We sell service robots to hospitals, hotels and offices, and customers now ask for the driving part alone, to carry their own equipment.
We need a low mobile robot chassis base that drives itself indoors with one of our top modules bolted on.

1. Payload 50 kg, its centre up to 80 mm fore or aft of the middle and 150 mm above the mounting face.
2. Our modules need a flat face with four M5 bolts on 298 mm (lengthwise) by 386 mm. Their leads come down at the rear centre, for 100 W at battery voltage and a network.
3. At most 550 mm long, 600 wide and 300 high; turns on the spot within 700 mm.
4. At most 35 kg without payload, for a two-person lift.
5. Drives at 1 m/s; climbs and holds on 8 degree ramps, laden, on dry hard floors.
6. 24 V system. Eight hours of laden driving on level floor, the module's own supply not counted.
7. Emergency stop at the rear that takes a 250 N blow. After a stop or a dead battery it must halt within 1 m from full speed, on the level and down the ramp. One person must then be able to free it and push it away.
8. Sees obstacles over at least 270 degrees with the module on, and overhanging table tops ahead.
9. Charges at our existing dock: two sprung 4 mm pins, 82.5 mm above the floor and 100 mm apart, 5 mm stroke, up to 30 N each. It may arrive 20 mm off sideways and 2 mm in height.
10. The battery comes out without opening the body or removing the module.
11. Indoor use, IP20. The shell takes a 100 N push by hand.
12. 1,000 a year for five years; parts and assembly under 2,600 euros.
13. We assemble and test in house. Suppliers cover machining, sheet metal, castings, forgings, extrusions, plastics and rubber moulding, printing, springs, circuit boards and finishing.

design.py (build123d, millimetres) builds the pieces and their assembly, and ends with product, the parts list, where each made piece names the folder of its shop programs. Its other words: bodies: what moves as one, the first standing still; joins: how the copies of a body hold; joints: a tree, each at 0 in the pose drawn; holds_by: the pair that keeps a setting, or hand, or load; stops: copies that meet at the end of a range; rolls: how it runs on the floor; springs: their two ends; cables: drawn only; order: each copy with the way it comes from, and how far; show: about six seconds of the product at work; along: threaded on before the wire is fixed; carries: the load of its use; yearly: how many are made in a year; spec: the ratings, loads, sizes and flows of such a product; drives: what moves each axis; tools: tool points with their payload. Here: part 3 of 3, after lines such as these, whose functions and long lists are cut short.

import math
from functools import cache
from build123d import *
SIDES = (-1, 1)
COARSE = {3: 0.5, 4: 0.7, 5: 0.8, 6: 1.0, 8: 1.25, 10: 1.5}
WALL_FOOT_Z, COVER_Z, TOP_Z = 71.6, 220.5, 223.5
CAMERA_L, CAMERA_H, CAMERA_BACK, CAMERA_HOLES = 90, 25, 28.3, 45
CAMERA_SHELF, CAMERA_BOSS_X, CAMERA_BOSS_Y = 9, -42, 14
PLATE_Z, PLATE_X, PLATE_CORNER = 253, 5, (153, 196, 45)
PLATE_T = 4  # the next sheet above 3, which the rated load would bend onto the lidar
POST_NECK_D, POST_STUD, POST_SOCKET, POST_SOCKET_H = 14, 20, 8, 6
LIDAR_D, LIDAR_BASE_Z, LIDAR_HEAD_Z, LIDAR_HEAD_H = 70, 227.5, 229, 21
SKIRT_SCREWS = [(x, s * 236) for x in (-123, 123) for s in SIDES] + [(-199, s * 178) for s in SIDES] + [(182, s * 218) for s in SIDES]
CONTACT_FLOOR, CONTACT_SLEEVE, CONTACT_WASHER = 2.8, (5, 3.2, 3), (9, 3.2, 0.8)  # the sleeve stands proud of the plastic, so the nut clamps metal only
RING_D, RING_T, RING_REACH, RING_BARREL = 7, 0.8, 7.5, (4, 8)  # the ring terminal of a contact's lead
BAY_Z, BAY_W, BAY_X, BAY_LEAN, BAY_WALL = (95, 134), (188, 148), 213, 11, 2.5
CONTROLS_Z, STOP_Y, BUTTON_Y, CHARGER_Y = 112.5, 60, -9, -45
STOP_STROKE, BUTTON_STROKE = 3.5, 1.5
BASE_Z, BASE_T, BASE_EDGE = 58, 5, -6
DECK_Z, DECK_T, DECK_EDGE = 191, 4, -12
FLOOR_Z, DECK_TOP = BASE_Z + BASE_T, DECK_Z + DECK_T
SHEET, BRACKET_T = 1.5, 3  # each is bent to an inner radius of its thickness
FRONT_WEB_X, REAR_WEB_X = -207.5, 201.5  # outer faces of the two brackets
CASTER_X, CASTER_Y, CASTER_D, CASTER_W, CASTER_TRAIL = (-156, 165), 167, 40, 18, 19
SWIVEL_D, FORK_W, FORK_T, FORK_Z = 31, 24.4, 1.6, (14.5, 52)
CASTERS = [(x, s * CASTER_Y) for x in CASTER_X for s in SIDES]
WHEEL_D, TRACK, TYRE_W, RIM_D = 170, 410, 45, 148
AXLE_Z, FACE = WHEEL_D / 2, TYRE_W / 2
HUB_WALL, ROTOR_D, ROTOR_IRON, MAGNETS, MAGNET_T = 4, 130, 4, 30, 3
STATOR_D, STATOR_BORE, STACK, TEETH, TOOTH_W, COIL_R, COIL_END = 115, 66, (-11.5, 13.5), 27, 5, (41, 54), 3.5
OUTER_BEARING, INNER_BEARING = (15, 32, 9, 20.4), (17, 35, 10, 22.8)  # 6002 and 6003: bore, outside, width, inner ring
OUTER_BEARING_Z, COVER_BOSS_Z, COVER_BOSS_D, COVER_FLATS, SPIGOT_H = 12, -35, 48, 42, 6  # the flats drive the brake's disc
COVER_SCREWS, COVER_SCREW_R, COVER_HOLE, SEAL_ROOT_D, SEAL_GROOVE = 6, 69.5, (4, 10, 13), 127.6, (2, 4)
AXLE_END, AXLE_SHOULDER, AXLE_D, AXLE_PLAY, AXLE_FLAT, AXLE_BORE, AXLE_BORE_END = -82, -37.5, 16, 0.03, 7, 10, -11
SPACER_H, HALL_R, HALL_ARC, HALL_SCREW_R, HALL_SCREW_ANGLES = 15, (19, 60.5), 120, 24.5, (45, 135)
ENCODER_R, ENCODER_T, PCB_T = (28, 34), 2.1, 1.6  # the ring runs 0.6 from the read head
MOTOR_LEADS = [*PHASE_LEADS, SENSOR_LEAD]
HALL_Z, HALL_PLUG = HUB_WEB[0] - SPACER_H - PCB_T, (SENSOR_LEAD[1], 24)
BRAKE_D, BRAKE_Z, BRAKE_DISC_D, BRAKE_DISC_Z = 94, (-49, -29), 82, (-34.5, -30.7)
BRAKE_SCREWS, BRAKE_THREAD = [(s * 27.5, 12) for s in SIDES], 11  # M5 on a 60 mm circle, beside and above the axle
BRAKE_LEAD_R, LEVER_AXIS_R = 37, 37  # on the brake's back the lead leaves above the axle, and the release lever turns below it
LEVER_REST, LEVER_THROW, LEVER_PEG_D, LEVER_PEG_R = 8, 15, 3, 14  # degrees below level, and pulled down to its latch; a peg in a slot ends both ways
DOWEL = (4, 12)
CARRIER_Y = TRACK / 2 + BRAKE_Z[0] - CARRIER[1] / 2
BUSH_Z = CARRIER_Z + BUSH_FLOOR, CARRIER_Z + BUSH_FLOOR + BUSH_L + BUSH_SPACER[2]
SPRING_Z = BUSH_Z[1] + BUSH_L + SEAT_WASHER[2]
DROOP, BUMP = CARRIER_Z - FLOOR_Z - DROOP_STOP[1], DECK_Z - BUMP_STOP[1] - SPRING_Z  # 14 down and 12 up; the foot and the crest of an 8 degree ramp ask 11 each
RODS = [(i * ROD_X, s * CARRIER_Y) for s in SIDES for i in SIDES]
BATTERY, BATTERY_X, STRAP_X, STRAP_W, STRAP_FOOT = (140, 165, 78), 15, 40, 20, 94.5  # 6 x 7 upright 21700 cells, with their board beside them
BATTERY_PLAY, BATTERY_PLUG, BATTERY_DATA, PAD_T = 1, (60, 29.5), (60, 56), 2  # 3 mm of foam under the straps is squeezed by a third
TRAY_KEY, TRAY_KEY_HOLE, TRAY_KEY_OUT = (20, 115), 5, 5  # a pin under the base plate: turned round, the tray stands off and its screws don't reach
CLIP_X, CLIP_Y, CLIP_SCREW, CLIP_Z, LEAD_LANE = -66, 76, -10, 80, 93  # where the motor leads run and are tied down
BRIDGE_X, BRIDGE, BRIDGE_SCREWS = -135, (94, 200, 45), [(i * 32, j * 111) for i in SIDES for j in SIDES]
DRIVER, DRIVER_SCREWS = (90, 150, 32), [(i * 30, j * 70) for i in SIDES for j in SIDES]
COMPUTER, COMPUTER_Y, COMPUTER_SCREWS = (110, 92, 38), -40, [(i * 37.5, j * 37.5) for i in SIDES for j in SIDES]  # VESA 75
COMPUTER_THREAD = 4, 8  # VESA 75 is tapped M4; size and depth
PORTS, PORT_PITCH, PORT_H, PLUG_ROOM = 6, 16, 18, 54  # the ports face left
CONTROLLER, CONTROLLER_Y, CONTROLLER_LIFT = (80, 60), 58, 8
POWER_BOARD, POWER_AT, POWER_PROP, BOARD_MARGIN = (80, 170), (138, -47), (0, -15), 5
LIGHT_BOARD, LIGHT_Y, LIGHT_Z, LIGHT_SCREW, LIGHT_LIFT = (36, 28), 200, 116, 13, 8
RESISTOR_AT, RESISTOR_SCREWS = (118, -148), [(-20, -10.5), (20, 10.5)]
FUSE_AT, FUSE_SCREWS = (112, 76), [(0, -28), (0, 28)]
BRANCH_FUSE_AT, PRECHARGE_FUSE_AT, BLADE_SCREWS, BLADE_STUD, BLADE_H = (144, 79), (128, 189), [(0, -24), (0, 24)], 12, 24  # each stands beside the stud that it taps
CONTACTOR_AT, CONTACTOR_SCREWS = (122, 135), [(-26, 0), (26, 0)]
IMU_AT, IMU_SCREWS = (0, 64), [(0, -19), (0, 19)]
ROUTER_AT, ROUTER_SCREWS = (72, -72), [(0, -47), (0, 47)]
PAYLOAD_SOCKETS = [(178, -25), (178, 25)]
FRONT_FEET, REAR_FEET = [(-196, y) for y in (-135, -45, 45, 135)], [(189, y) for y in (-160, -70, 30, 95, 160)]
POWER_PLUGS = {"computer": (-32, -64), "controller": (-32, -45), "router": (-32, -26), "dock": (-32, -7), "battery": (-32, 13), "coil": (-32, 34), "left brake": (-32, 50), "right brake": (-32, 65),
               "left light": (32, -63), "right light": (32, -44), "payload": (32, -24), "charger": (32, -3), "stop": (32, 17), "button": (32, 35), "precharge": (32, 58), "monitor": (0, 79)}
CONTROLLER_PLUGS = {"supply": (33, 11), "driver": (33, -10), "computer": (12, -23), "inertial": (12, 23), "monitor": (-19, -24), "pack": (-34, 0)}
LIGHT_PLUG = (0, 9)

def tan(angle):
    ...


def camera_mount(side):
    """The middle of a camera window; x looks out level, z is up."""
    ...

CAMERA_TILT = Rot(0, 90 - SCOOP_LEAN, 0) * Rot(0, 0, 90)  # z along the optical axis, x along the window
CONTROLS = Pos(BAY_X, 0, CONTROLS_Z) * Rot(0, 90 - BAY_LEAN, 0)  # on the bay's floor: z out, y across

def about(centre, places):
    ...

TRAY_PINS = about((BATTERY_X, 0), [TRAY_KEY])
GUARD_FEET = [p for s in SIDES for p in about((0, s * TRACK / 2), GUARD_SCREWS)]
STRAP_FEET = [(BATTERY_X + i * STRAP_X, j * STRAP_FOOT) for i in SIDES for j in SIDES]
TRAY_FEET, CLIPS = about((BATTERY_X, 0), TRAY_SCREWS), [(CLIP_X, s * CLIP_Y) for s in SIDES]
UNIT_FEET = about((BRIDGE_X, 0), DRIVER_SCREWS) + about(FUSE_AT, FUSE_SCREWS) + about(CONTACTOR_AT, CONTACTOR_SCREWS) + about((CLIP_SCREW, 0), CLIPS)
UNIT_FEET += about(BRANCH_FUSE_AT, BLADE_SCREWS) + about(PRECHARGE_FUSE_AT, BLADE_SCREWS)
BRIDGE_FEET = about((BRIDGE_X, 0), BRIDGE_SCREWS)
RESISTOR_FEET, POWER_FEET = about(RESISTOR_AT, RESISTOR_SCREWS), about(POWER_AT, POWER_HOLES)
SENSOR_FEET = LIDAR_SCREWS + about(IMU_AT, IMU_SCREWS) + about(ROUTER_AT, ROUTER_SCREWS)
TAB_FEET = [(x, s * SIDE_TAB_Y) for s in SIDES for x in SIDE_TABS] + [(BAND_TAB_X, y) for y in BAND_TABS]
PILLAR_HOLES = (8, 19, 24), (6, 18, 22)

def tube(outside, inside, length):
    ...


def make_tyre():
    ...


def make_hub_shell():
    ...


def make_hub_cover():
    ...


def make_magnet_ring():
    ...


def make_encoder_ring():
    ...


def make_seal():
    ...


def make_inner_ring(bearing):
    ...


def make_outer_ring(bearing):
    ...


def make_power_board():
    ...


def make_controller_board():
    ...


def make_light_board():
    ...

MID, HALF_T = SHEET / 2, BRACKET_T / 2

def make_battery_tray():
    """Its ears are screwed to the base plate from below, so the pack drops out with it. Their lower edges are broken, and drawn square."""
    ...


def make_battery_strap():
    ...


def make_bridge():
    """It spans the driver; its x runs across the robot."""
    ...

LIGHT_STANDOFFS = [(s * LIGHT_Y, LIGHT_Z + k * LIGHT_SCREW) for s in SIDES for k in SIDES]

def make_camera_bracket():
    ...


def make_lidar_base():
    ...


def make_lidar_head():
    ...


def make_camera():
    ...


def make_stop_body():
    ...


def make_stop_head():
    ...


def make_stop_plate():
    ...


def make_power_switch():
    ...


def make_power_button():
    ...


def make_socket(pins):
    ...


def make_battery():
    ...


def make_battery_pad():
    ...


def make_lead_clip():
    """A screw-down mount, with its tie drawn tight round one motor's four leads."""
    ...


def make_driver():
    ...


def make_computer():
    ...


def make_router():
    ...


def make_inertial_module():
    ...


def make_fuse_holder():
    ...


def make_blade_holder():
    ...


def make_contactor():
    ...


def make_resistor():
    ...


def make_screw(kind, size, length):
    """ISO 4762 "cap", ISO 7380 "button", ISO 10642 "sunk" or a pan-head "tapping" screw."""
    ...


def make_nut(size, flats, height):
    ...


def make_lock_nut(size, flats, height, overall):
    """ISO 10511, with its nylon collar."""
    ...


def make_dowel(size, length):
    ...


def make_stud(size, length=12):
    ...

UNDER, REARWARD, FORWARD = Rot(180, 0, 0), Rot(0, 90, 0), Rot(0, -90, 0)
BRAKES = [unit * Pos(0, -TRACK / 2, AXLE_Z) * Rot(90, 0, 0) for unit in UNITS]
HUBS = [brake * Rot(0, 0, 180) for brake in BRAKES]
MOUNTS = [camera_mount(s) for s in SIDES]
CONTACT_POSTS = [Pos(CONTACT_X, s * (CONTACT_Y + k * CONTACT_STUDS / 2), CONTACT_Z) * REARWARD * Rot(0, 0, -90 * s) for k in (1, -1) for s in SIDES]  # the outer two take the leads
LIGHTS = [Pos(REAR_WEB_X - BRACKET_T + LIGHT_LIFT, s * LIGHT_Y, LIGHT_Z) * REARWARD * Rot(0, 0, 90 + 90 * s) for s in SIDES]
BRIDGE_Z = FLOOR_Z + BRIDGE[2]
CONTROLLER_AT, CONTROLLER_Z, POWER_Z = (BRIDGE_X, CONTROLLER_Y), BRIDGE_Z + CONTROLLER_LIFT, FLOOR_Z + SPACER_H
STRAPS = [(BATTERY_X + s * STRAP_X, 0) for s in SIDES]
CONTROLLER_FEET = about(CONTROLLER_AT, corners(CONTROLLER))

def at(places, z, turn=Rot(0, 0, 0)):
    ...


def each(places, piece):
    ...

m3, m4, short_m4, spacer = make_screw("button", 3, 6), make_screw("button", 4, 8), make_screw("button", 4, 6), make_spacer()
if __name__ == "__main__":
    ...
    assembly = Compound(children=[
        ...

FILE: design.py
        *each(HUBS, make_hub_shell()),  # Hub shell
        *each(HUBS, make_hub_cover()),  # Hub cover
        *each(HUBS, make_tyre()),  # Tyre
        *each(HUBS, make_magnet_ring()),  # Magnet ring
        *each([hub * Pos(0, 0, -FACE) for hub in HUBS], make_encoder_ring()),  # Encoder ring
        *each([hub * Pos(0, 0, sum(SEAL_GROOVE) / 2 - FACE) for hub in HUBS], make_seal()),  # Hub seal
        *each([hub * Pos(0, 0, OUTER_BEARING_Z) for hub in HUBS], make_inner_ring(OUTER_BEARING)),  # Outboard bearing inner
        *each([hub * Pos(0, 0, OUTER_BEARING_Z) for hub in HUBS], make_outer_ring(OUTER_BEARING)),  # Outboard bearing outer
        *each([hub * Pos(0, 0, -FACE - INNER_BEARING[2]) for hub in HUBS], make_inner_ring(INNER_BEARING)),  # Inboard bearing inner
        *each([hub * Pos(0, 0, -FACE - INNER_BEARING[2]) for hub in HUBS], make_outer_ring(INNER_BEARING)),  # Inboard bearing outer
        *each([hub * Rot(0, 0, k * 360 / COVER_SCREWS) * Pos(COVER_SCREW_R, 0, -FACE - HUB_WALL) * UNDER for hub in HUBS for k in range(COVER_SCREWS)], make_screw("button", 4, 12)),  # Hub screw
        Pos(BATTERY_X, 0, BASE_Z - SHEET) * make_battery_tray(),  # Battery tray-1
        Pos(BATTERY_X, 0, BASE_Z) * make_battery(),  # Battery-1
        *each(at(STRAPS, BASE_Z + BATTERY[2]), make_battery_pad()),  # Battery pad
        *each(at(STRAPS, BASE_Z, Rot(0, 0, 90)), make_battery_strap()),  # Battery strap
        *each(at(STRAP_FEET, BASE_Z - SHEET), make_stud(4)),  # Strap stud
        *each(at(STRAP_FEET, BASE_Z + SHEET), make_lock_nut(4, 7, 3.2, 5)),  # Strap nut
        *each(at(TRAY_FEET, BASE_Z - SHEET, UNDER), short_m4),  # Tray screw
        *each(at(TRAY_PINS, BASE_Z - TRAY_KEY_OUT), make_dowel(*DOWEL)),  # Tray key
        *each(at(CLIPS, FLOOR_Z), make_lead_clip()),  # Lead clip
        *each(at(UNIT_FEET, FLOOR_Z + 3), m4),  # Unit screw
        Pos(BRIDGE_X, 0, FLOOR_Z) * make_driver(),  # Motor driver-1
        Pos(*FUSE_AT, FLOOR_Z) * make_fuse_holder(),  # Main fuse-1
        Pos(*BRANCH_FUSE_AT, FLOOR_Z) * make_blade_holder(),  # Branch fuse-1
        Pos(*PRECHARGE_FUSE_AT, FLOOR_Z) * make_blade_holder(),  # Precharge fuse-1
        Pos(*CONTACTOR_AT, FLOOR_Z) * make_contactor(),  # Contactor-1
        Pos(*RESISTOR_AT, FLOOR_Z) * make_resistor(),  # Brake resistor-1
        *each(at(RESISTOR_FEET, FLOOR_Z + 3) + at(SENSOR_FEET, DECK_TOP + 3), make_screw("button", 3, 8)),  # Flange screw
        Pos(BRIDGE_X, 0, FLOOR_Z) * Rot(0, 0, 90) * make_bridge(),  # Bridge-1
        *each(at(BRIDGE_FEET, FLOOR_Z + SHEET), short_m4),  # Bridge screw
        Pos(BRIDGE_X, COMPUTER_Y, BRIDGE_Z + SHEET) * make_computer(),  # Computer-1
        *each(at(about((BRIDGE_X, COMPUTER_Y), COMPUTER_SCREWS), BRIDGE_Z, UNDER), m4),  # Computer screw
        *each(at(CONTROLLER_FEET, BRIDGE_Z), tube(4.2, 3, CONTROLLER_LIFT)),  # Controller standoff
        Pos(*CONTROLLER_AT, CONTROLLER_Z) * make_controller_board(),  # Controller board-1
        *each(at(POWER_FEET, FLOOR_Z), spacer),  # Board spacer
        Pos(*POWER_AT, POWER_Z) * make_power_board(),  # Power board-1
        *each(at(CONTROLLER_FEET, CONTROLLER_Z + PCB_T) + at(POWER_FEET, POWER_Z + PCB_T), m3),  # Board screw
        *each([Pos(REAR_WEB_X - BRACKET_T, y, z) * REARWARD for y, z in LIGHT_STANDOFFS], tube(4.2, 3, LIGHT_LIFT)),  # Light standoff
        *each(LIGHTS, make_light_board()),  # Light board
        *each([light * Pos(s * LIGHT_SCREW, 0, PCB_T) for light in LIGHTS for s in SIDES], m3),  # Light screw
        CONTROLS * Pos(0, STOP_Y, 0) * make_stop_body(),  # Stop switch-1
        CONTROLS * Pos(0, STOP_Y, 0) * make_stop_head(),  # Stop button-1
        CONTROLS * Pos(0, STOP_Y, 0) * make_stop_plate(),  # Stop plate-1
        CONTROLS * Pos(0, STOP_Y, -BAY_WALL) * UNDER * make_nut(22, 27, 5),  # Stop nut-1
        CONTROLS * Pos(0, BUTTON_Y, 0) * make_power_switch(),  # Power switch-1
        CONTROLS * Pos(0, BUTTON_Y, 0) * make_power_button(),  # Power button-1
        CONTROLS * Pos(0, CHARGER_Y, 0) * make_socket(3),  # Charging socket-1
        Pos(*PAYLOAD_SOCKETS[0], TOP_Z) * make_socket(2),  # Payload socket-1
        Pos(*PAYLOAD_SOCKETS[1], TOP_Z) * make_socket(8),  # Network socket-1
        *each([CONTROLS * Pos(0, y, -BAY_WALL) * UNDER for y in (BUTTON_Y, CHARGER_Y)] + at(PAYLOAD_SOCKETS, COVER_Z, UNDER), make_nut(16, 19, 3)),  # Panel nut
        Pos(0, 0, DECK_TOP) * make_lidar_base(),  # Lidar base-1
        Pos(0, 0, LIDAR_HEAD_Z) * make_lidar_head(),  # Lidar head-1
        Pos(*IMU_AT, DECK_TOP) * make_inertial_module(),  # Inertial module-1
        Pos(*ROUTER_AT, DECK_TOP) * make_router(),  # Router-1
        *each([mount * CAMERA_TILT for mount in MOUNTS], make_camera()),  # Camera
        *each(MOUNTS, make_camera_bracket()),  # Camera bracket
        *each([mount * CAMERA_TILT * Pos(s * CAMERA_HOLES / 2, 0, -CAMERA_BACK - SHEET) * UNDER for mount in MOUNTS for s in SIDES], m3),  # Camera screw
        *each([mount * Pos(CAMERA_BOSS_X, s * CAMERA_BOSS_Y, CAMERA_SHELF - MID) * UNDER for mount in MOUNTS for s in SIDES], make_screw("tapping", 3.5, 9.5)),  # Cover screw
    ])


def copies(name, *numbers):
    """Copies' names: copies("Post", 1, 4) is Post-1 to Post-4."""
    return [f"{name}-{k}" for k in range(numbers[0], numbers[-1] + 1)]


def made(name, material, finish, **more):
    return {name: {"folder": name.lower().replace(" ", "_"), "material": material, "finish": finish, **more}}


def unit(name, finish, grams, material="ABS", **more):
    return {"bought": name, "finish": finish, "material": material, "grams": grams, **more}


def thread(size, z0, z1, male=False, pitch=None, x=0, y=0):
    return {"male": male, "d": size, "pitch": pitch or COARSE[size], "from": [x, y, z0], "to": [x, y, z1]}


def put(names, way=(0, 0, 1), travel=40):
    return {"put": [names] if isinstance(names, str) else names, "from": list(way), "travel": travel}


def group(name, first, *steps):
    return {"group": name, "steps": [{"put": [first]}, *steps]}


def spot(place, x=0, y=0, z=0):
    return tuple((place * Pos(x, y, z)).position)


def heading(place, x=0, y=0, z=0):
    return tuple(Vector(spot(place, x, y, z)) - place.position)


def lead(size, colour, *route, moving=None):
    """A cable along straight runs, each corner rounded to 3.6 diameters. moving: (body, how many of the first points ride on it)."""
    points = [Vector(p) for p in route]
    ways = [(b - a).normalized() for a, b in zip(points, points[1:])]
    through = [(points[0], ways[0])]
    for corner, before, after in zip(points[1:], ways, ways[1:]):
        cut = 3.6 * size * tan(before.get_angle(after) / 2)
        through += [(corner - before * cut, before), (corner + after * cut, after)] if cut > 0.1 else [(corner, after)]
    through.append((points[-1], ways[-1]))
    body, count = moving or ("frame", 0)
    if moving:
        del through[count:count + 2]  # the next bend hangs free
    return {"d": size, "finish": f"{colour} rubber", "through": [[body if k < count else "frame", list(p), list(way)] for k, (p, way) in enumerate(through)]}


UP, DOWN, REAR, FRONT = (0, 0, 1), (0, 0, -1), (1, 0, 0), (-1, 0, 0)
NAMES = ("left", "right")
CASTER_NAMES = ("front left", "front right", "rear left", "rear right")
OUT, IN = heading(CONTROLS, z=1), heading(CONTROLS, z=-1)
GALVANISED, BLACK, WHITE = ("galvanised steel DX51D", "zinc steel"), "#17171a plastic", "#f2f1f8 plastic"
CASTER, LIDAR = "swivel caster 40 mm, 58 high, M10 stem, double ball race, 30 kg", "360 degree lidar 12 m with motor and encoder, 5 V 2.5 W, USB"
STATOR, STOP = "wound outrunner stator 115 x 25, 27 slots, 3 sensor notches, keyway, 24 V 170 W, 0.9 N m/A", "emergency stop switch 22 mm, 40 mm mushroom, latching, 2 NC, 24 V 3 A"
POWER, BRAKE = "latching push-button switch 16 mm, 24 V 10 A", "spring-applied brake 94 x 20, 12 N m, 24 V, held open by 5 W, with latching hand release and its switch, disc for a 42 mm square hub"
SPACER = unit("hex spacer M3 x 15, male-female", "brass", 3, "brass C360", threads=[thread(3, 0, -6, True), thread(3, SPACER_H, SPACER_H - 8)])

bodies = {"frame": ["Base plate-1"], "lidar head": ["Lidar head-1"], "stop button": ["Stop button-1"], "power button": ["Power button-1"]}
joins, joints, stops, springs, drives, wheels, wheel_steps = [], [], [], [], [], [], []
for n, side, s, hub in zip((1, 2), NAMES, SIDES, HUBS):
    one = lambda *names: [f"{name}-{n}" for name in names]
    pair, three, four, six = ((k * n - k + 1, k * n) for k in (2, 3, 4, COVER_SCREWS))
    lower, upper, sensors = copies("Bush", *pair), copies("Bush", pair[0] + 4, pair[1] + 4), copies("Hall sensor", *three)
    outboard, inboard = (0, s, 0), (0, -s, 0)
    bodies[f"{side} carrier"] = [*one("Carrier", "Brake", "Axle clamp", "Axle", "Key", "Slot grommet", "Lead seal", "Circlip", "Wave washer", "Stator hub", "Stator pin", "Stator", "Winding",
                                      "Hall board", "Outboard bearing inner", "Inboard bearing inner"), *lower, *upper, *sensors, *copies("Clamp screw", *four),
                                 *(copy for name in ("Bush spacer", "Seat washer", "Brake screw", "Hall spacer", "Hall screw") for copy in copies(name, *pair))]
    bodies[f"{side} brake lever"] = one("Brake lever")
    bodies[f"{side} wheel"] = [*one("Hub shell", "Hub cover", "Brake disc", "Tyre", "Magnet ring", "Encoder ring", "Hub seal", "Outboard bearing outer", "Inboard bearing outer"), *copies("Hub screw", *six)]
    joins += [[*one(piece, "Axle"), "press"] for piece in ("Stator hub", "Inboard bearing inner", "Slot grommet", "Lead seal")] + [[*one("Circlip", "Axle"), "snap"], [*one("Tyre", "Hub shell"), "overmould"]]
    # These three are pressed in with retaining compound
    joins += [[*one(*both), how] for both in (("Stator", "Stator hub"), ("Outboard bearing outer", "Hub shell"), ("Inboard bearing outer", "Hub cover")) for how in ("press", "glue")]
    joins += [[*one(*both), "glue"] for both in (("Magnet ring", "Hub shell"), ("Encoder ring", "Hub cover"), ("Battery pad", "Battery strap"))]
    joins += [[sensor, f"{piece}-{n}", how] for sensor in sensors for piece, how in (("Hall board", "solder"), ("Stator", "glue"))]
    joins += [[bush, f"Carrier-{n}", "glue"] for bush in lower + upper] + [[*one("Stator pin", "Stator hub"), "press"]]
    joints += [{"name": f"{side} suspension", "type": "slide", "on": "frame", "moves": f"{side} carrier", "at": [0, s * CARRIER_Y, BUSH_Z[1]], "axis": UP, "range": [-DROOP, BUMP], "holds_by": "load"},
               {"name": f"{side} wheel", "type": "hinge", "on": f"{side} carrier", "moves": f"{side} wheel", "at": spot(hub), "axis": [0, -1, 0]},
               {"name": f"{side} release", "type": "hinge", "on": f"{side} carrier", "moves": f"{side} brake lever", "at": [0, s * (TRACK / 2 + BRAKE_Z[0]), AXLE_Z - LEVER_AXIS_R], "axis": [0, 1, 0],
                "range": [0, LEVER_THROW], "holds_by": one("Brake lever", "Brake")}]
    stops += [{"joint": f"{side} suspension", "at": BUMP, "between": [f"Seat washer-{2 * n}", f"Bump stop-{2 * n}"]}, {"joint": f"{side} suspension", "at": -DROOP, "between": [f"Carrier-{n}", f"Droop stop-{2 * n}"]}]
    stops += [{"joint": f"{side} release", "at": angle, "between": one("Brake lever", "Brake")} for angle in (0, LEVER_THROW)]
    springs += [{"copy": f"Spring-{k}", "from": [f"{side} carrier", [*RODS[k - 1], SPRING_Z]], "to": ["frame", [*RODS[k - 1], DECK_Z]]} for k in pair]
    drives.append({"joint": f"{side} wheel", "by": one("Stator", "Magnet ring"), "rated": 8, "peak": 15, "speed": 1200, "brake": True})
    wheels.append([f"{side} wheel", f"Tyre-{n}"])
    wheel_steps += [
        group(f"{side} sensors", f"Hall board-{n}", put(sensors, outboard)),
        group(f"{side} stator", f"Axle-{n}", put(one("Key", "Slot grommet"), DOWN), put(one("Lead seal"), inboard), put(one("Stator hub"), outboard), put(one("Stator pin")), put(one("Circlip"), outboard), put(one("Wave washer"), outboard),
              put(one("Stator", "Winding"), inboard, 110), put(copies("Hall spacer", *pair), inboard), put(f"@{side} sensors", inboard, 85), put(copies("Hall screw", *pair), inboard)),
        group(f"{side} shell", f"Hub shell-{n}", put(one("Tyre"), inboard, 60), put(one("Magnet ring"), inboard, 50), put(one("Outboard bearing inner", "Outboard bearing outer"), inboard, 55)),
        group(f"{side} cover", f"Hub cover-{n}", put(one("Inboard bearing inner", "Inboard bearing outer"), outboard), put(one("Encoder ring"), outboard), put(one("Hub seal"), outboard)),
        group(f"{side} motor", f"@{side} shell", put(f"@{side} stator", inboard, 60), put(f"@{side} cover", inboard, 75), put(copies("Hub screw", *six), inboard), put(one("Brake", "Brake disc", "Brake lever"), inboard, 60)),
        group(f"{side} drive", f"Carrier-{n}", put(lower, UP, 80), put(copies("Bush spacer", *pair), UP, 50), put(upper),
              put(f"@{side} motor", outboard, 70), put(copies("Brake screw", *pair), inboard, 60), put(one("Axle clamp"), inboard, 50), put(copies("Clamp screw", *four), DOWN, 95))]
for n, name, (x, y) in zip((1, 2, 3, 4), CASTER_NAMES, CASTERS):
    bodies[f"{name} fork"], bodies[f"{name} caster wheel"] = [f"Caster fork-{n}"], [f"Caster wheel-{n}"]
    joints += [{"name": f"{name} swivel", "type": "hinge", "on": "frame", "moves": f"{name} fork", "at": [x, y, FORK_Z[1]], "axis": UP},
               {"name": f"{name} caster", "type": "hinge", "on": f"{name} fork", "moves": f"{name} caster wheel", "at": [x + CASTER_TRAIL, y, CASTER_D / 2], "axis": [0, -1, 0]}]
    wheels.append([f"{name} caster", f"Caster wheel-{n}"])
    clinched = {"Contact stud": f"Charging contact-{(n + 1) // 2}", "Controller standoff": "Bridge-1", "Light standoff": "Rear bracket-1", "Bracket nut": "Rear bracket-1", "Strap stud": "Battery tray-1"}
    joins += [[f"{name}-{n}", sheet, "press"] for name, sheet in clinched.items()]
joins += [[f"{stop}-{n}", f"Guide rod-{n}", "press"] for stop in ("Bump stop", "Droop stop") for n in (1, 2, 3, 4)]
joins += [[nut, "Rear bracket-1", "press"] for nut in copies("Bracket nut", 5, 6)] + [["Tray key-1", "Base plate-1", "press"], ["Duct seal-1", "Payload plate-1", "glue"]]

# Supply rails
#   25.2 V pack, 40 A fuse, contactor -> motor driver: 17 A rated, limited by the driver to 30 A, in 6 mm2 leads. The driver feeds each hub motor
#     through three 1.5 mm2 wires (9 A at 8 N m, 18 A at 15 N m), reads its Hall board and encoder (5 V, 50 mA), and dumps braking current in the resistor.
#   25.2 V branch: a 15 A fuse beside the main one, on a 6 mm2 link, guards the 2.5 mm2 lead and its plug. 8.5 A at most, behind a 10 A fuse on the power board,
#     through the power button -> both converters, payload socket (5 A), stop loop.
#   Stop loop, 1.9 A behind a 3 A fuse: the stop button's first contact feeds the contactor's coil (0.15 A) and both brakes, so the button, a blown fuse or a
#     dead pack cuts the drives and lets the springs brake. The second contact holds the driver's enable input, so a welded contactor drives no wheel, and tells the controller.
#     Each brake gets 24 V for 0.3 s (0.83 A, 20 W); then the controller chops it to 12 V (0.42 A, 5 W). The switches of both release levers lie in the coil's lead.
#     The loop also precharges the driver through 22 ohm, a 0.5 mm2 lead and a 2 A fuse, which stands on a 6 mm2 link beside the contactor's output.
#     The controller switches coil and brakes on their minus side, and only on a fresh start command, with the driver charged and no charger lead in;
#     if the driver's voltage stays up after a stop (a welded contactor) it allows no start.
#   12 V 3 A on the power board -> computer with its fan (2.1 A), tail lights (40 mA, switched by the controller).
#   5 V 3 A on the power board -> controller (0.2 A), inertial module through it, router (0.6 A).
#   5 V from the computer's USB ports -> lidar with its motor (0.5 A), two cameras (0.4 A each).
#   29.4 V 5 A from the charging socket or the dock contacts -> a diode each -> the pack. Through the monitor lead the controller measures both inlets,
#     the pack and the driver; the pack's data lead gives it charge, current and temperature.
#   Run time: 58 W standing with the drives on and 22 W to roll laden at 1 m/s; nine tenths of the pack's 756 Wh last 8.5 hours.
# Each header on the boards has a series or pin count of its own; only the two brakes, and the two lights, share one.
# Leads end in keyed plugs or ring lugs, and the pack's have 100 mm of slack to lower it; plugs, slack and the lugs on bought units are left out
PLUG_X, PORT_Y, PLUG_Z, PORT_Z = BRIDGE_X + DRIVER[0] / 2 + 6, COMPUTER_Y - COMPUTER[1] / 2, FLOOR_Z + 17, BRIDGE_Z + SHEET + PORT_H
PACK_X, PACK_Y, PACK_Z = BATTERY_X + BATTERY_PLUG[0], BATTERY_PLUG[1], BASE_Z + BATTERY[2] + 8
FUSE_Z, BLADE_Z, CONTACTOR_Z, LOFT_Z, SOCKET_Z = FLOOR_Z + 24, FLOOR_Z + BLADE_H, FLOOR_Z + 46, DECK_TOP + 9, TOP_Z - 14


def rise(x, y, z, lane):
    """From a terminal straight up or down to the height of a lane."""
    return [(x, y, z), (x, y, lane)]


def from_power(plug, lane, aside=0):
    (x, y), = about(POWER_AT, [POWER_PLUGS[plug]])
    return rise(x, y + aside, POWER_Z + PCB_T, lane)


def from_controller(plug, lane):
    return rise(*about(CONTROLLER_AT, [CONTROLLER_PLUGS[plug]])[0], CONTROLLER_Z + PCB_T, lane)


def to_driver(y, lane, x=-65):
    return [(x, y, lane), (x, y, PLUG_Z), (PLUG_X, y, PLUG_Z)]


def to_computer(port, lane, over=-60):
    """Over the computer, down beyond the room for a straight plug, and back into a port."""
    x, y = BRIDGE_X + PORT_PITCH * (port - (PORTS - 1) / 2), PORT_Y - PLUG_ROOM
    return [(x, over, lane), (x, y, lane), (x, y, PORT_Z), (x, PORT_Y + 2, PORT_Z)]


def from_controls(y, length, run):
    return [spot(CONTROLS, 0, y, -length), spot(CONTROLS, 0, y, -run)]


def from_camera(side, lane):
    back = camera_mount(side) * CAMERA_TILT * Pos(-side * 36, 0, -CAMERA_BACK)
    return [spot(back), *rise(*spot(back, z=-15), lane)]


def from_contact(side, lane):
    x, y, z = spot(CONTACT_POSTS[SIDES.index(side)], RING_REACH, 0, CONTACT_SLEEVE[2] + CONTACT_WASHER[2] + RING_BARREL[1])
    return [(x, y, z), *rise(-197, y, z, lane)]


def from_light(side):
    x = REAR_WEB_X - BRACKET_T + LIGHT_LIFT + PCB_T + 1
    return [(x, side * (LIGHT_Y - LIGHT_PLUG[1]), LIGHT_Z), (x, side * 140, LIGHT_Z)]


fuse_in, fuse_out = about(FUSE_AT, [(0, -15), (0, 15)])
(branch_out, branch_in), (precharge_in, precharge_out) = (about(place, [(0, -BLADE_STUD), (0, BLADE_STUD)]) for place in (BRANCH_FUSE_AT, PRECHARGE_FUSE_AT))
contactor_in, contactor_out = about(CONTACTOR_AT, [(0, -11), (0, 11)])
(resistor_x, resistor_y), resistor_z = RESISTOR_AT, FLOOR_Z + 9
cables = [
    lead(5, "red", *rise(PACK_X, PACK_Y + 5.5, PACK_Z, 162), *rise(*fuse_in, FUSE_Z, 162)[::-1]),  # pack to fuse
    lead(5, "red", *rise(*fuse_out, FUSE_Z, 128), (contactor_in[0], contactor_in[1] + 3, 128), (contactor_in[0], contactor_in[1] + 3, CONTACTOR_Z)),  # fuse to contactor
    lead(5, "red", *rise(*contactor_out, CONTACTOR_Z, 160), (contactor_out[0], 90, 160), (-65, 90, 160), *to_driver(5.5, 160)),  # contactor to driver
    lead(5, "black", *rise(PACK_X, PACK_Y - 5.5, PACK_Z, 162), *to_driver(-5.5, 162)),  # pack to driver
    lead(5, "red", (fuse_out[0] + 4, fuse_out[1], FUSE_Z - 3), (branch_in[0] - 4, branch_in[1], BLADE_Z - 3)),  # main fuse to branch fuse
    lead(3.5, "red", *rise(*branch_out, BLADE_Z, 115), *from_power("battery", 115, 2.5)[::-1]),  # branch fuse to power board
    lead(3.5, "black", (PACK_X, PACK_Y - 11, PACK_Z - 4), (PACK_X, -36.5, PACK_Z - 4), *from_power("battery", PACK_Z - 4, -2.5)[::-1]),  # pack to power board
    lead(2.5, "orange", (resistor_x - 34, resistor_y, resistor_z), *rise(resistor_x - 44, resistor_y, resistor_z, 143), (resistor_x - 44, -100, 143), *to_driver(-22.5, 143, -74)),  # brake resistor
    lead(2.5, "orange", (resistor_x + 34, resistor_y, resistor_z), *rise(resistor_x + 44, resistor_y, resistor_z, 147), *to_driver(-17.5, 147, -70)),
    lead(3, "yellow", *from_controller("driver", 138), *to_driver(20, 138, -72)),  # CAN and enable
    lead(3.5, "black", *from_power("computer", 170), (60, -70, 170), *to_computer(5, 170, -70)),  # 12 V
    lead(4, "grey", *from_power("controller", 178), (-40, -92, 178), (-40, 69, 178), *from_controller("supply", 178)[::-1]),  # 5 V, stop signal, lights
    lead(4.5, "grey", *from_power("monitor", 184), *from_controller("monitor", 184)[::-1]),  # voltages, and the switches of coil and brakes
    lead(3, "blue", *rise(BATTERY_X + BATTERY_DATA[0], BATTERY_DATA[1], PACK_Z, 171), *from_controller("pack", 171)[::-1]),  # the pack's data
    lead(3, "black", *from_controller("computer", 164), *to_computer(2, 164, 0)),  # USB
    lead(3.5, "black", *from_camera(-1, 161), *to_computer(0, 161, -105)),
    lead(3.5, "black", *from_camera(1, 166), *to_computer(1, 166, 55)),
    lead(3.5, "black", (-40, 0, LOFT_Z - 1), (-70, 0, LOFT_Z - 1), *to_computer(3, 178)),  # lidar
    lead(3, "grey", (-15, IMU_AT[1], LOFT_Z - 3), (-62, IMU_AT[1], LOFT_Z - 3), *rise(-76, 81, LOFT_Z - 3, 165), *from_controller("inertial", 165)[::-1]),
    lead(4, "blue", (ROUTER_AT[0] - 29, -64, LOFT_Z), (-66, -64, LOFT_Z), *to_computer(4, 178, -90)),  # network
    lead(3, "black", *from_power("router", 150), *rise(130, -73, 150, LOFT_Z), (ROUTER_AT[0] + 29, -73, LOFT_Z)),
    lead(4, "blue", *rise(*PAYLOAD_SOCKETS[1], SOCKET_Z, 165), *rise(130, -45, 165, LOFT_Z), (ROUTER_AT[0] + 29, -45, LOFT_Z)),  # payload network
    lead(4, "black", *from_power("payload", 125), *rise(*PAYLOAD_SOCKETS[0], SOCKET_Z, 150)[::-1]),  # payload power
    lead(4, "yellow", *from_controls(STOP_Y, 40, 59), *from_power("stop", 120)[::-1]),
    lead(4.5, "red", *from_controls(BUTTON_Y, 26, 43.8), from_power("button", 0)[0]),
    lead(4, "black", *from_controls(CHARGER_Y, 14, 43.8), from_power("charger", 0)[0]),
    lead(3, "grey", *from_power("coil", 134), *rise(156, CONTACTOR_AT[1], 134, 90), (CONTACTOR_AT[0] + 19, CONTACTOR_AT[1], 90)),
    lead(5, "red", (precharge_in[0] - 3, contactor_out[1] + 3, CONTACTOR_Z - 3), (*precharge_in, CONTACTOR_Z - 3), (*precharge_in, BLADE_Z)),  # contactor to precharge fuse
    lead(2, "red", *rise(*precharge_out, BLADE_Z, 142), (150, contactor_out[1], 142), *from_power("precharge", 142)[::-1]),
    lead(3, "red", *from_contact(-1, 154), (-150, -57, 154), *from_power("dock", 154, -4)[::-1]),
    lead(3, "black", *from_contact(1, 158), (-197, -53, 158), *from_power("dock", 158, 4)[::-1]),
    lead(2, "white", *from_light(-1), *from_power("left light", LIGHT_Z)[::-1]),
    lead(2, "white", *from_light(1), *rise(180, 140, LIGHT_Z, 150), *from_power("right light", 150)[::-1]),
]
for side, s, hub, brake, lane in zip(NAMES, SIDES, HUBS, BRAKES, (20, 40)):
    for (size, x, y, along), (colour, start, plug) in zip(MOTOR_LEADS, [("black", COIL_R[0] - 3.5, 52)] * 3 + [("grey", HALL_PLUG[1], 35)]):  # phases and sensors, through the axle's slot and bore
        aside, z = spot(hub, x)[0], CLIP_Z - y
        in_axle = [spot(hub, x, start, along), *(spot(hub, x, y, depth) for depth in (along, AXLE_END - 2, LEAD_LANE - aside - TRACK / 2))]
        route = [(CLIP_X + aside, s * (LEAD_LANE - aside), z), (CLIP_X + aside, s * (plug - aside), z), (PLUG_X, s * (plug - aside), z)]
        cables.append(lead(size, colour, *in_axle, *route, moving=(f"{side} carrier", 4)))
    # The brake's coil and its lever's switch, through the carrier's saddle
    z = AXLE_Z + BRAKE_LEAD_R
    route = [*(spot(brake, 0, BRAKE_LEAD_R, depth) for depth in (BRAKE_Z[0], AXLE_END, LEAD_LANE + 7 - TRACK / 2)), (93, s * (LEAD_LANE + 7), z), (93, s * lane, z)]
    cables.append(lead(4, "orange", *route, *from_power(f"{side} brake", z)[::-1], moving=(f"{side} carrier", 2)))

product = {
    "name": "Mobile robot chassis base",
    "yearly": 1000,
    "pieces": {
        **made("Base plate", "aluminium 6061-T6", "aluminium"),
        **made("Deck", "aluminium 6061-T6", "aluminium"),
        **made("Payload plate", "mild steel S235", "#55555c paint"),
        **made("Pillar", "aluminium 6061-T6", "aluminium", threads=[thread(8, DECK_Z - FLOOR_Z, DECK_Z - FLOOR_Z - PILLAR_HOLES[0][1])]),
        **made("Post", "aluminium 6061-T6", "#141416 paint", threads=[thread(8, -3, -POST_STUD, True)]),
        **made("Top cover", "ABS", "#232326 plastic"),
        **made("Side panel left", "ABS", WHITE),
        **made("Side panel right", "ABS", WHITE),
        **made("Front panel", "ABS", WHITE),
        **made("Rear band", "ABS", WHITE),
        **made("Dock plate", "PC-ABS V0", BLACK),
        **made("Rear panel", "PC-ABS V0", BLACK),
        **made("Tail lens left", "PC", "#232c6e plastic"),
        **made("Tail lens right", "PC", "#232c6e plastic"),
        **made("Skirt", "PP", BLACK),
        **made("Front bracket", "aluminium 5052-H32", "aluminium"),
        **made("Rear bracket", "aluminium 5052-H32", "aluminium"),
        **made("Camera bracket", *GALVANISED),
        **made("Battery tray", *GALVANISED),
        **made("Battery strap", *GALVANISED),
        **made("Bridge", *GALVANISED),
        **made("Wheel guard", "ABS", BLACK),
        **made("Charging contact", "brass C260", "nickel"),
        **made("Guide rod", "hardened shaft steel", "steel"),
        **made("Spring", "spring steel", "zinc steel"),
        **made("Carrier", "aluminium 6061-T6", "aluminium"),
        **made("Axle clamp", "aluminium 6061-T6", "aluminium"),
        **made("Axle", "steel C45", "blackened steel"),
        **made("Stator hub", "aluminium 6061-T6", "aluminium"),
        **made("Hub shell", "aluminium A356", "#55555a paint"),
        **made("Hub cover", "aluminium A356", "#55555a paint"),
        **made("Tyre", "rubber NR", "black rubber"),
        **made("Hall board", "FR4", "green plastic"),
        **made("Controller board", "FR4", "green plastic"),
        **made("Power board", "FR4", "green plastic"),
        **made("Light board", "FR4", "white plastic"),
        "Stator": unit(STATOR, "steel", 850, "electrical steel M400-50A"),
        "Winding": unit(STATOR, "copper", 330, "copper"),
        "Magnet ring": unit("outrunner rotor ring 130 x 25 with 30 NdFeB magnets", "nickel", 490, "mild steel S235"),
        "Encoder ring": unit("magnetic encoder ring 68 x 56 x 2.1, 96 poles", "#3a3230 plastic", 9, "PA6"),
        "Key": unit("parallel key DIN 6885 A 6 x 6 x 14", "steel", 3.6, "steel C45"),
        "Bush": unit("sealed linear ball bearing LM12UU, 12 x 21 x 30", "steel", 42, "bearing steel 100Cr6"),
        "Bush spacer": unit("aluminium spacer 13 x 20 x 8", "aluminium", 3.9, "aluminium 6061-T6"),
        "Bump stop": unit("polyurethane bump sleeve 12 x 18 x 25", "#d9a520 plastic", 4.3, "TPU"),
        "Droop stop": unit("polyurethane washer 12 x 20 x 3", "#d9a520 plastic", 0.7, "TPU"),
        "Brake": unit(BRAKE, "zinc steel", 800, "mild steel S235", threads=[thread(5, BRAKE_Z[0], BRAKE_Z[0] + BRAKE_THREAD, x=x, y=y) for x, y in BRAKE_SCREWS]),
        "Brake disc": unit(BRAKE, "#3a3230 plastic", 28, "phenolic laminate"),
        "Brake lever": unit(BRAKE, "#c0281e paint", 35, "mild steel S235"),
        "Hall sensor": unit("Hall latch DRV5013, flat TO-92, 5 V 3 mA", "black plastic", 0.1, "bakelite"),
        "Duct seal": unit("self-adhesive EPDM foam strip 3 x 3", "black rubber", 0.4, "foam"),
        "Slot grommet": unit("oval open grommet 12 x 10 x 6", "black rubber", 0.2, "rubber NR"),
        "Lead seal": unit("sealing insert for a 10 mm bore and four cables", "black rubber", 0.7, "rubber NR"),
        "Circlip": unit("circlip DIN 471 20 x 1.2", "blackened steel", 1.3, "spring steel"),

        "Wave washer": unit("wave spring washer 15.3 x 20, 1.6 free, 70 N at 0.8", "blackened steel", 0.3, "spring steel"),
        "Lead clip": unit("screw-down cable tie mount with its tie", "white plastic", 2, "PA6"),
        "Battery pad": unit("self-adhesive EPDM foam tape 20 x 3", "black rubber", 1.2, "foam"),
        "Hub seal": {"bought": "ORING 127x1.5"},
        **{f"{where} bearing {ring}": {"bought": f"BEARING {number}"} for where, number in (("Outboard", 6002), ("Inboard", 6003)) for ring in ("inner", "outer")},  # sealed, C3
        "Caster stem": unit(CASTER, "blackened steel", 40, "mild steel S235", threads=[thread(10, BASE_Z, BASE_Z + 20, True)]),
        "Caster fork": unit(CASTER, "#45454a paint", 55, "steel DC01"),
        "Caster wheel": unit(CASTER, "#4a4a4f plastic", 20, "PA6"),
        "Battery": unit("lithium-ion battery pack 7S6P of 21700 cells, 25.2 V 30 Ah, 40 A, with protection board, thermistor, serial data socket and XT90 socket", "#1f6fd0 plastic", 3400, "PVC"),
        "Motor driver": unit("dual hub motor servo driver 24 V, 2 x 15 A, 30 A peak, supply current limit, enable input, CAN", "#23305c paint", 480, "aluminium 6063-T6"),
        "Main fuse": unit("fuse holder with 40 A MIDI fuse", "black plastic", 45, "PA6-GF30 V0"),
        **{f"{use} fuse": unit(f"stud fuse holder with {amps} A 32 V blade fuse", "black plastic", 25, "PA6-GF30 V0") for use, amps in (("Branch", 15), ("Precharge", 2))},
        "Contactor": unit("contactor 60 A, coil 24 V 3 W, for 18 to 32 V", "#2c2c30 plastic", 130, "PBT-GF30 V0"),
        "Brake resistor": unit("aluminium-housed brake resistor 5 ohm 50 W", "#c8962a paint", 35, "aluminium 6063-T6"),
        "Computer": unit("embedded computer 12 V 25 W with fan", "#3a3d42 paint", 450, "aluminium 6063-T6", threads=[thread(COMPUTER_THREAD[0], 0, COMPUTER_THREAD[1], x=x, y=y) for x, y in COMPUTER_SCREWS]),
        "Router": unit("wireless router 5 V 3 W, two ports", "#d8d8d8 plastic", 70),
        "Inertial module": unit("inertial sensor module, 6 axes, 5 V 0.2 W", "#b02a20 paint", 25, "aluminium 6061-T6"),
        "Lidar base": unit(LIDAR, BLACK, 125),
        "Lidar head": unit(LIDAR, BLACK, 55),
        "Camera": unit("stereo depth camera 90 x 25 x 28, USB 5 V 2 W", "#38383c paint", 75, "aluminium 6061-T6", threads=[thread(3, -CAMERA_BACK, 6 - CAMERA_BACK, x=s * CAMERA_HOLES / 2) for s in SIDES]),
        "Stop switch": unit(STOP, "#7c1216 plastic", 25, "PA6", threads=[thread(22, 1, -12, True, 1)]),
        "Stop button": unit(STOP, "#b5161c plastic", 12, "PA6"),
        "Stop plate": unit("legend plate for a 22 mm switch", "#c9742a plastic", 2),
        "Stop nut": unit("panel nut M22 x 1", "black plastic", 2, "PA6", threads=[thread(22, 0, 5, pitch=1)]),
        "Power switch": unit(POWER, "stainless steel", 13, "stainless steel 304", threads=[thread(16, 0, -13, True, 1)]),
        "Power button": unit(POWER, "stainless steel", 3, "stainless steel 304"),
        **{f"{use} socket": unit(f"keyed panel socket M16, sealed to IP67, {pins} pins, {amps} A", "nickel", 12, "zinc", threads=[thread(16, 0, -10, True, 1)]) for use, pins, amps in (("Charging", 3, 7), ("Payload", 2, 7), ("Network", 8, 4))},
        "Panel nut": unit("panel nut M16 x 1", "nickel", 3, "brass C360", threads=[thread(16, 0, 3, pitch=1)]),
        "Hall spacer": SPACER,
        "Board spacer": SPACER,
        **{name: {"bought": "ISO7380 M4x8"} for name in ("Tab screw", "Bracket screw", "Unit screw", "Guard screw", "Computer screw")},
        **{name: {"bought": "ISO7380 M3x6"} for name in ("Hall screw", "Board screw", "Light screw", "Camera screw")},
        **{name: {"bought": "ISO7380 M4x6"} for name in ("Bridge screw", "Tray screw")},
        "Skirt screw": {"bought": "ISO7380 M4x10"},
        "Skirt washer": unit("large washer ISO 7093 4.3 x 12 x 1", "zinc steel", 0.8, "steel DC01"),
        "Front screw": {"bought": "TAPPING 3.5x13"},
        "Cover screw": {"bought": "TAPPING 3.5x9.5"},
        "Rod screw": {"bought": "ISO7380 M6x16"},
        "Rod washer": unit("hardened thick washer DIN 6340 6.4 x 17 x 3", "blackened steel", 4.6, "steel C45"),
        "Seat washer": {"bought": "ISO7089 M12"},
        "Tray key": {"bought": "ISO2338 4x12"},
        "Stator pin": {"bought": "ISO2338 3x8"},
        "Base screw": {"bought": "ISO10642 M6x20"},
        "Plate screw": {"bought": "ISO10642 M4x20", "finish": "blackened steel"},
        "Lower panel screw": {"bought": "ISO4762 M3x20", "finish": "blackened steel"},
        "Upper panel screw": {"bought": "ISO4762 M3x25", "finish": "blackened steel"},
        "Bracket nut": {"bought": "CLINCH M3"},
        "Strap stud": {"bought": "STUD M4x12"},
        "Strap nut": {"bought": "ISO10511 M4"},
        "Brake screw": {"bought": "ISO4762 M5x40"},
        "Clamp screw": {"bought": "ISO4762 M5x25"},
        "Hub screw": {"bought": "ISO7380 M4x12"},
        "Flange screw": {"bought": "ISO7380 M3x8"},
        "Tie screw": {"bought": "ISO7380 M3x10"},
        "Contact stud": {"bought": "STUD M3x18"},
        "Contact sleeve": unit("brass spacer 3.2 x 5 x 3", "nickel", 0.3, "brass C360"),
        "Contact washer": unit("large brass washer ISO 7093 3.2 x 9 x 0.8", "nickel", 0.4, "brass C260"),
        "Ring terminal": unit("ring terminal M3, bent 90 degrees, for 1.5 mm2", "nickel", 0.8, "copper"),
        "Contact nut": {"bought": "ISO10511 M3"},
        "Caster washer": {"bought": "ISO7089 M10"},
        "Caster nut": {"bought": "ISO7040 M10"},
        "Controller standoff": {"bought": "STANDOFF M3x8"},
        "Light standoff": {"bought": "STANDOFF M3x8"},
    },
    "bodies": bodies,
    # Screws into tapped frame, suspension and hub pieces are set with threadlocker; the posts go in dry, so they come out first. No join names it
    "joins": [*joins, ["Tail lens left-1", "Rear panel-1", "glue"], ["Tail lens right-1", "Rear panel-1", "glue"]],
    "joints": [
        *joints,
        {"name": "lidar", "type": "hinge", "on": "frame", "moves": "lidar head", "at": [0, 0, LIDAR_HEAD_Z], "axis": UP},
        # The stop button latches when pushed and lets go with a twist; the twist is left out
        {"name": "stop", "type": "slide", "on": "frame", "moves": "stop button", "at": spot(CONTROLS, y=STOP_Y), "axis": IN, "range": [0, STOP_STROKE], "holds_by": ["Stop button-1", "Stop switch-1"]},
        {"name": "power", "type": "slide", "on": "frame", "moves": "power button", "at": spot(CONTROLS, y=BUTTON_Y), "axis": IN, "range": [0, BUTTON_STROKE], "holds_by": ["Power button-1", "Power switch-1"]},
    ],
    "stops": [*stops, {"joint": "stop", "at": STOP_STROKE, "between": ["Stop button-1", "Stop switch-1"]}, {"joint": "power", "at": BUTTON_STROKE, "between": ["Power button-1", "Power switch-1"]}],
    "springs": springs,
    # In service the hub motors brake electrically, at 1.5 m/s2. Without power the spring brakes hold 282 N, and the tyres 168 N at a friction of 0.8:
    # laden, the robot pulls 108 N on 8 degrees, and stops from 1 m/s in 0.25 m on the level and in 0.75 m down that slope.
    "drives": [*drives, {"joint": "lidar", "by": ["Lidar base-1", "Lidar head-1"], "rated": 0.02, "peak": 0.05, "speed": 3600}],
    "rolls": {"along": FRONT, "wheels": wheels},
    "tools": [{"on": "Payload plate-1", "at": [PLATE_X, 0, PLATE_Z + PLATE_T], "payload_kg": 50}],
    "carries": [{"on": ["Payload plate-1"], "newtons": 500}],
    "cables": cables,
    "order": [
        *wheel_steps,
        group("bridge", "Bridge-1", put(copies("Controller standoff", 1, 4), DOWN), put("Computer-1"), put(copies("Computer screw", 1, 4), DOWN), put("Controller board-1"), put(copies("Board screw", 1, 4))),
        *(group(f"{side} contact", f"Charging contact-{n}", put(copies("Contact stud", 2 * n - 1, 2 * n), FRONT)) for n, side in zip((1, 2), NAMES)),
        group("dock", "Dock plate-1", put("@left contact", FRONT), put("@right contact", FRONT),
              *(put(copies(name, 1, count), REAR) for name, count in (("Contact sleeve", 4), ("Contact washer", 4), ("Ring terminal", 2), ("Contact nut", 4)))),
        group("front", "Front bracket-1", put("Front panel-1", FRONT), put("@dock", FRONT), put(copies("Front screw", 1, 6), REAR)),
        group("lights", "Rear bracket-1", put(copies("Light standoff", 1, 4) + copies("Bracket nut", 1, 4), FRONT), put(copies("Bracket nut", 5, 6), DOWN), put(copies("Light board", 1, 2), REAR), put(copies("Light screw", 1, 4), REAR)),
        group("rear", "Rear panel-1", put(["Tail lens left-1", "Tail lens right-1"], (1, 0, 2), 60), put("Stop plate-1", OUT), put(["Stop switch-1", "Stop button-1"], OUT, 80), put("Stop nut-1", IN, 60),
              put(["Power switch-1", "Power button-1"], OUT, 60), put("Charging socket-1", OUT, 60), put(copies("Panel nut", 1, 2), IN, 60)),
        group("deck", "Deck-1", put(["Lidar base-1", "Lidar head-1"]), put(["Inertial module-1", "Router-1"]), put(copies("Flange screw", 3, 10))),
        *(group(f"{side} camera", f"Camera-{n}", put(f"Camera bracket-{n}", heading(mount * CAMERA_TILT, z=-1)), put(copies("Camera screw", 2 * n - 1, 2 * n), heading(mount * CAMERA_TILT, z=-1))) for n, side, mount in zip((1, 2), NAMES, MOUNTS)),
        group("top", "Top cover-1", *({"put": [f"@{side} camera"], "path": [heading(mount * CAMERA_TILT, z=-3.5), heading(mount, x=-14), (0, 0, -80)]} for side, mount in zip(NAMES, MOUNTS)), put(copies("Cover screw", 1, 4), DOWN, 70),
              put(["Payload socket-1", "Network socket-1"], UP, 50), put(copies("Panel nut", 3, 4), DOWN, 80)),
        group("plate", "Payload plate-1", put("Duct seal-1", DOWN)),
        *(group(f"strap {n}", f"Battery strap-{n}", put(f"Battery pad-{n}", DOWN, 90)) for n in (1, 2)),
        group("pack", "Battery tray-1", put(copies("Strap stud", 1, 4), DOWN), put("Battery-1"), put("@strap 1", UP, 90), put("@strap 2", UP, 90), put(copies("Strap nut", 1, 4), UP, 90)),
        {"put": ["Base plate-1"]},
        put("Tray key-1", DOWN),
        put("Skirt-1"), *(put(copies(name, 1, len(SKIRT_SCREWS))) for name in ("Skirt washer", "Skirt screw")),
        put(copies("Guide rod", 1, 4)), put(copies("Rod washer", 1, 4), DOWN), put(copies("Rod screw", 1, 4), DOWN), put(copies("Droop stop", 1, 4), UP, 140),
        put("@left drive", UP, 200), put("@right drive", UP, 200), *(put(copies(name, 1, 4), UP, 50) for name in ("Seat washer", "Bump stop", "Spring")),
        put(copies("Pillar", 1, 4), UP, 140), put(copies("Base screw", 1, 4), DOWN, 90),
        *(put([f"Caster stem-{n}", f"Caster fork-{n}", f"Caster wheel-{n}"], DOWN, 90) for n in (1, 2, 3, 4)),
        put(copies("Caster washer", 1, 4), UP, 140), put(copies("Caster nut", 1, 4), UP, 140),
        put(copies("Wheel guard", 1, 2), UP, 140), put(copies("Guard screw", 1, len(GUARD_FEET)), UP, 140),
        put(["Motor driver-1", "Main fuse-1", "Branch fuse-1", "Precharge fuse-1", "Contactor-1", "Brake resistor-1", *copies("Lead clip", 1, 2)], UP, 140), put(copies("Unit screw", 1, len(UNIT_FEET)), UP, 140), put(copies("Flange screw", 1, 2), UP, 140),
        put(copies("Board spacer", 1, 5), UP, 140), put("Power board-1", UP, 140), put(copies("Board screw", 5, 9), UP, 140),
        put("@front", UP, 140), put("@lights", UP, 140), put(copies("Bracket screw", 1, len(FRONT_FEET + REAR_FEET)), UP, 140), put("@bridge", UP, 140), put(copies("Bridge screw", 1, 4), UP, 140),
        put("@deck", UP, 80), put(copies("Rod screw", 5, 8) + copies("Tie screw", 1, 2), UP, 80),
        put(["Side panel left-1", "Side panel right-1"], UP, 200), put("Rear band-1", REAR, 60), put(copies("Tab screw", 1, len(TAB_FEET)), UP, 70),
        put("@rear", REAR, 90), put(copies("Lower panel screw", 1, 2) + copies("Upper panel screw", 1, 2), REAR, 50),
        put("@top", UP, 120), put(copies("Post", 1, 4), UP, 90), put("@plate"), put(copies("Plate screw", 1, 4)),
        put("@pack", DOWN, 150), put(copies("Tray screw", 1, 4), DOWN, 70),
    ],
    "show": [
        {"move": {"power": BUTTON_STROKE}, "seconds": 0.2},
        {"move": {"lidar": 720}, "light": True, "seconds": 0.8, "steady": True},
        {"move": {"roll": 400, "lidar": 2160}, "seconds": 2},
        {"move": {**{f"{name} swivel": 180 for name in CASTER_NAMES}, "lidar": 2880}, "seconds": 0.8},
        {"move": {"roll": 0, "lidar": 3960}, "seconds": 1.6},
        {"move": {"stop": STOP_STROKE}, "seconds": 0.4},
        {"move": {f"{side} release": LEVER_THROW for side in NAMES}, "seconds": 0.4},
    ],
    "spec": {"size": [476, 531, 257], "grams": 26000, "volts": 24, "watts": 380, "ip": 20, "run_hours": 8,
             "loads": [{"on": "Stop switch-1", "newtons": 250, "way": IN}, *({"joint": f"{side} wheel", "newton_metres": 15} for side in NAMES)]},
}
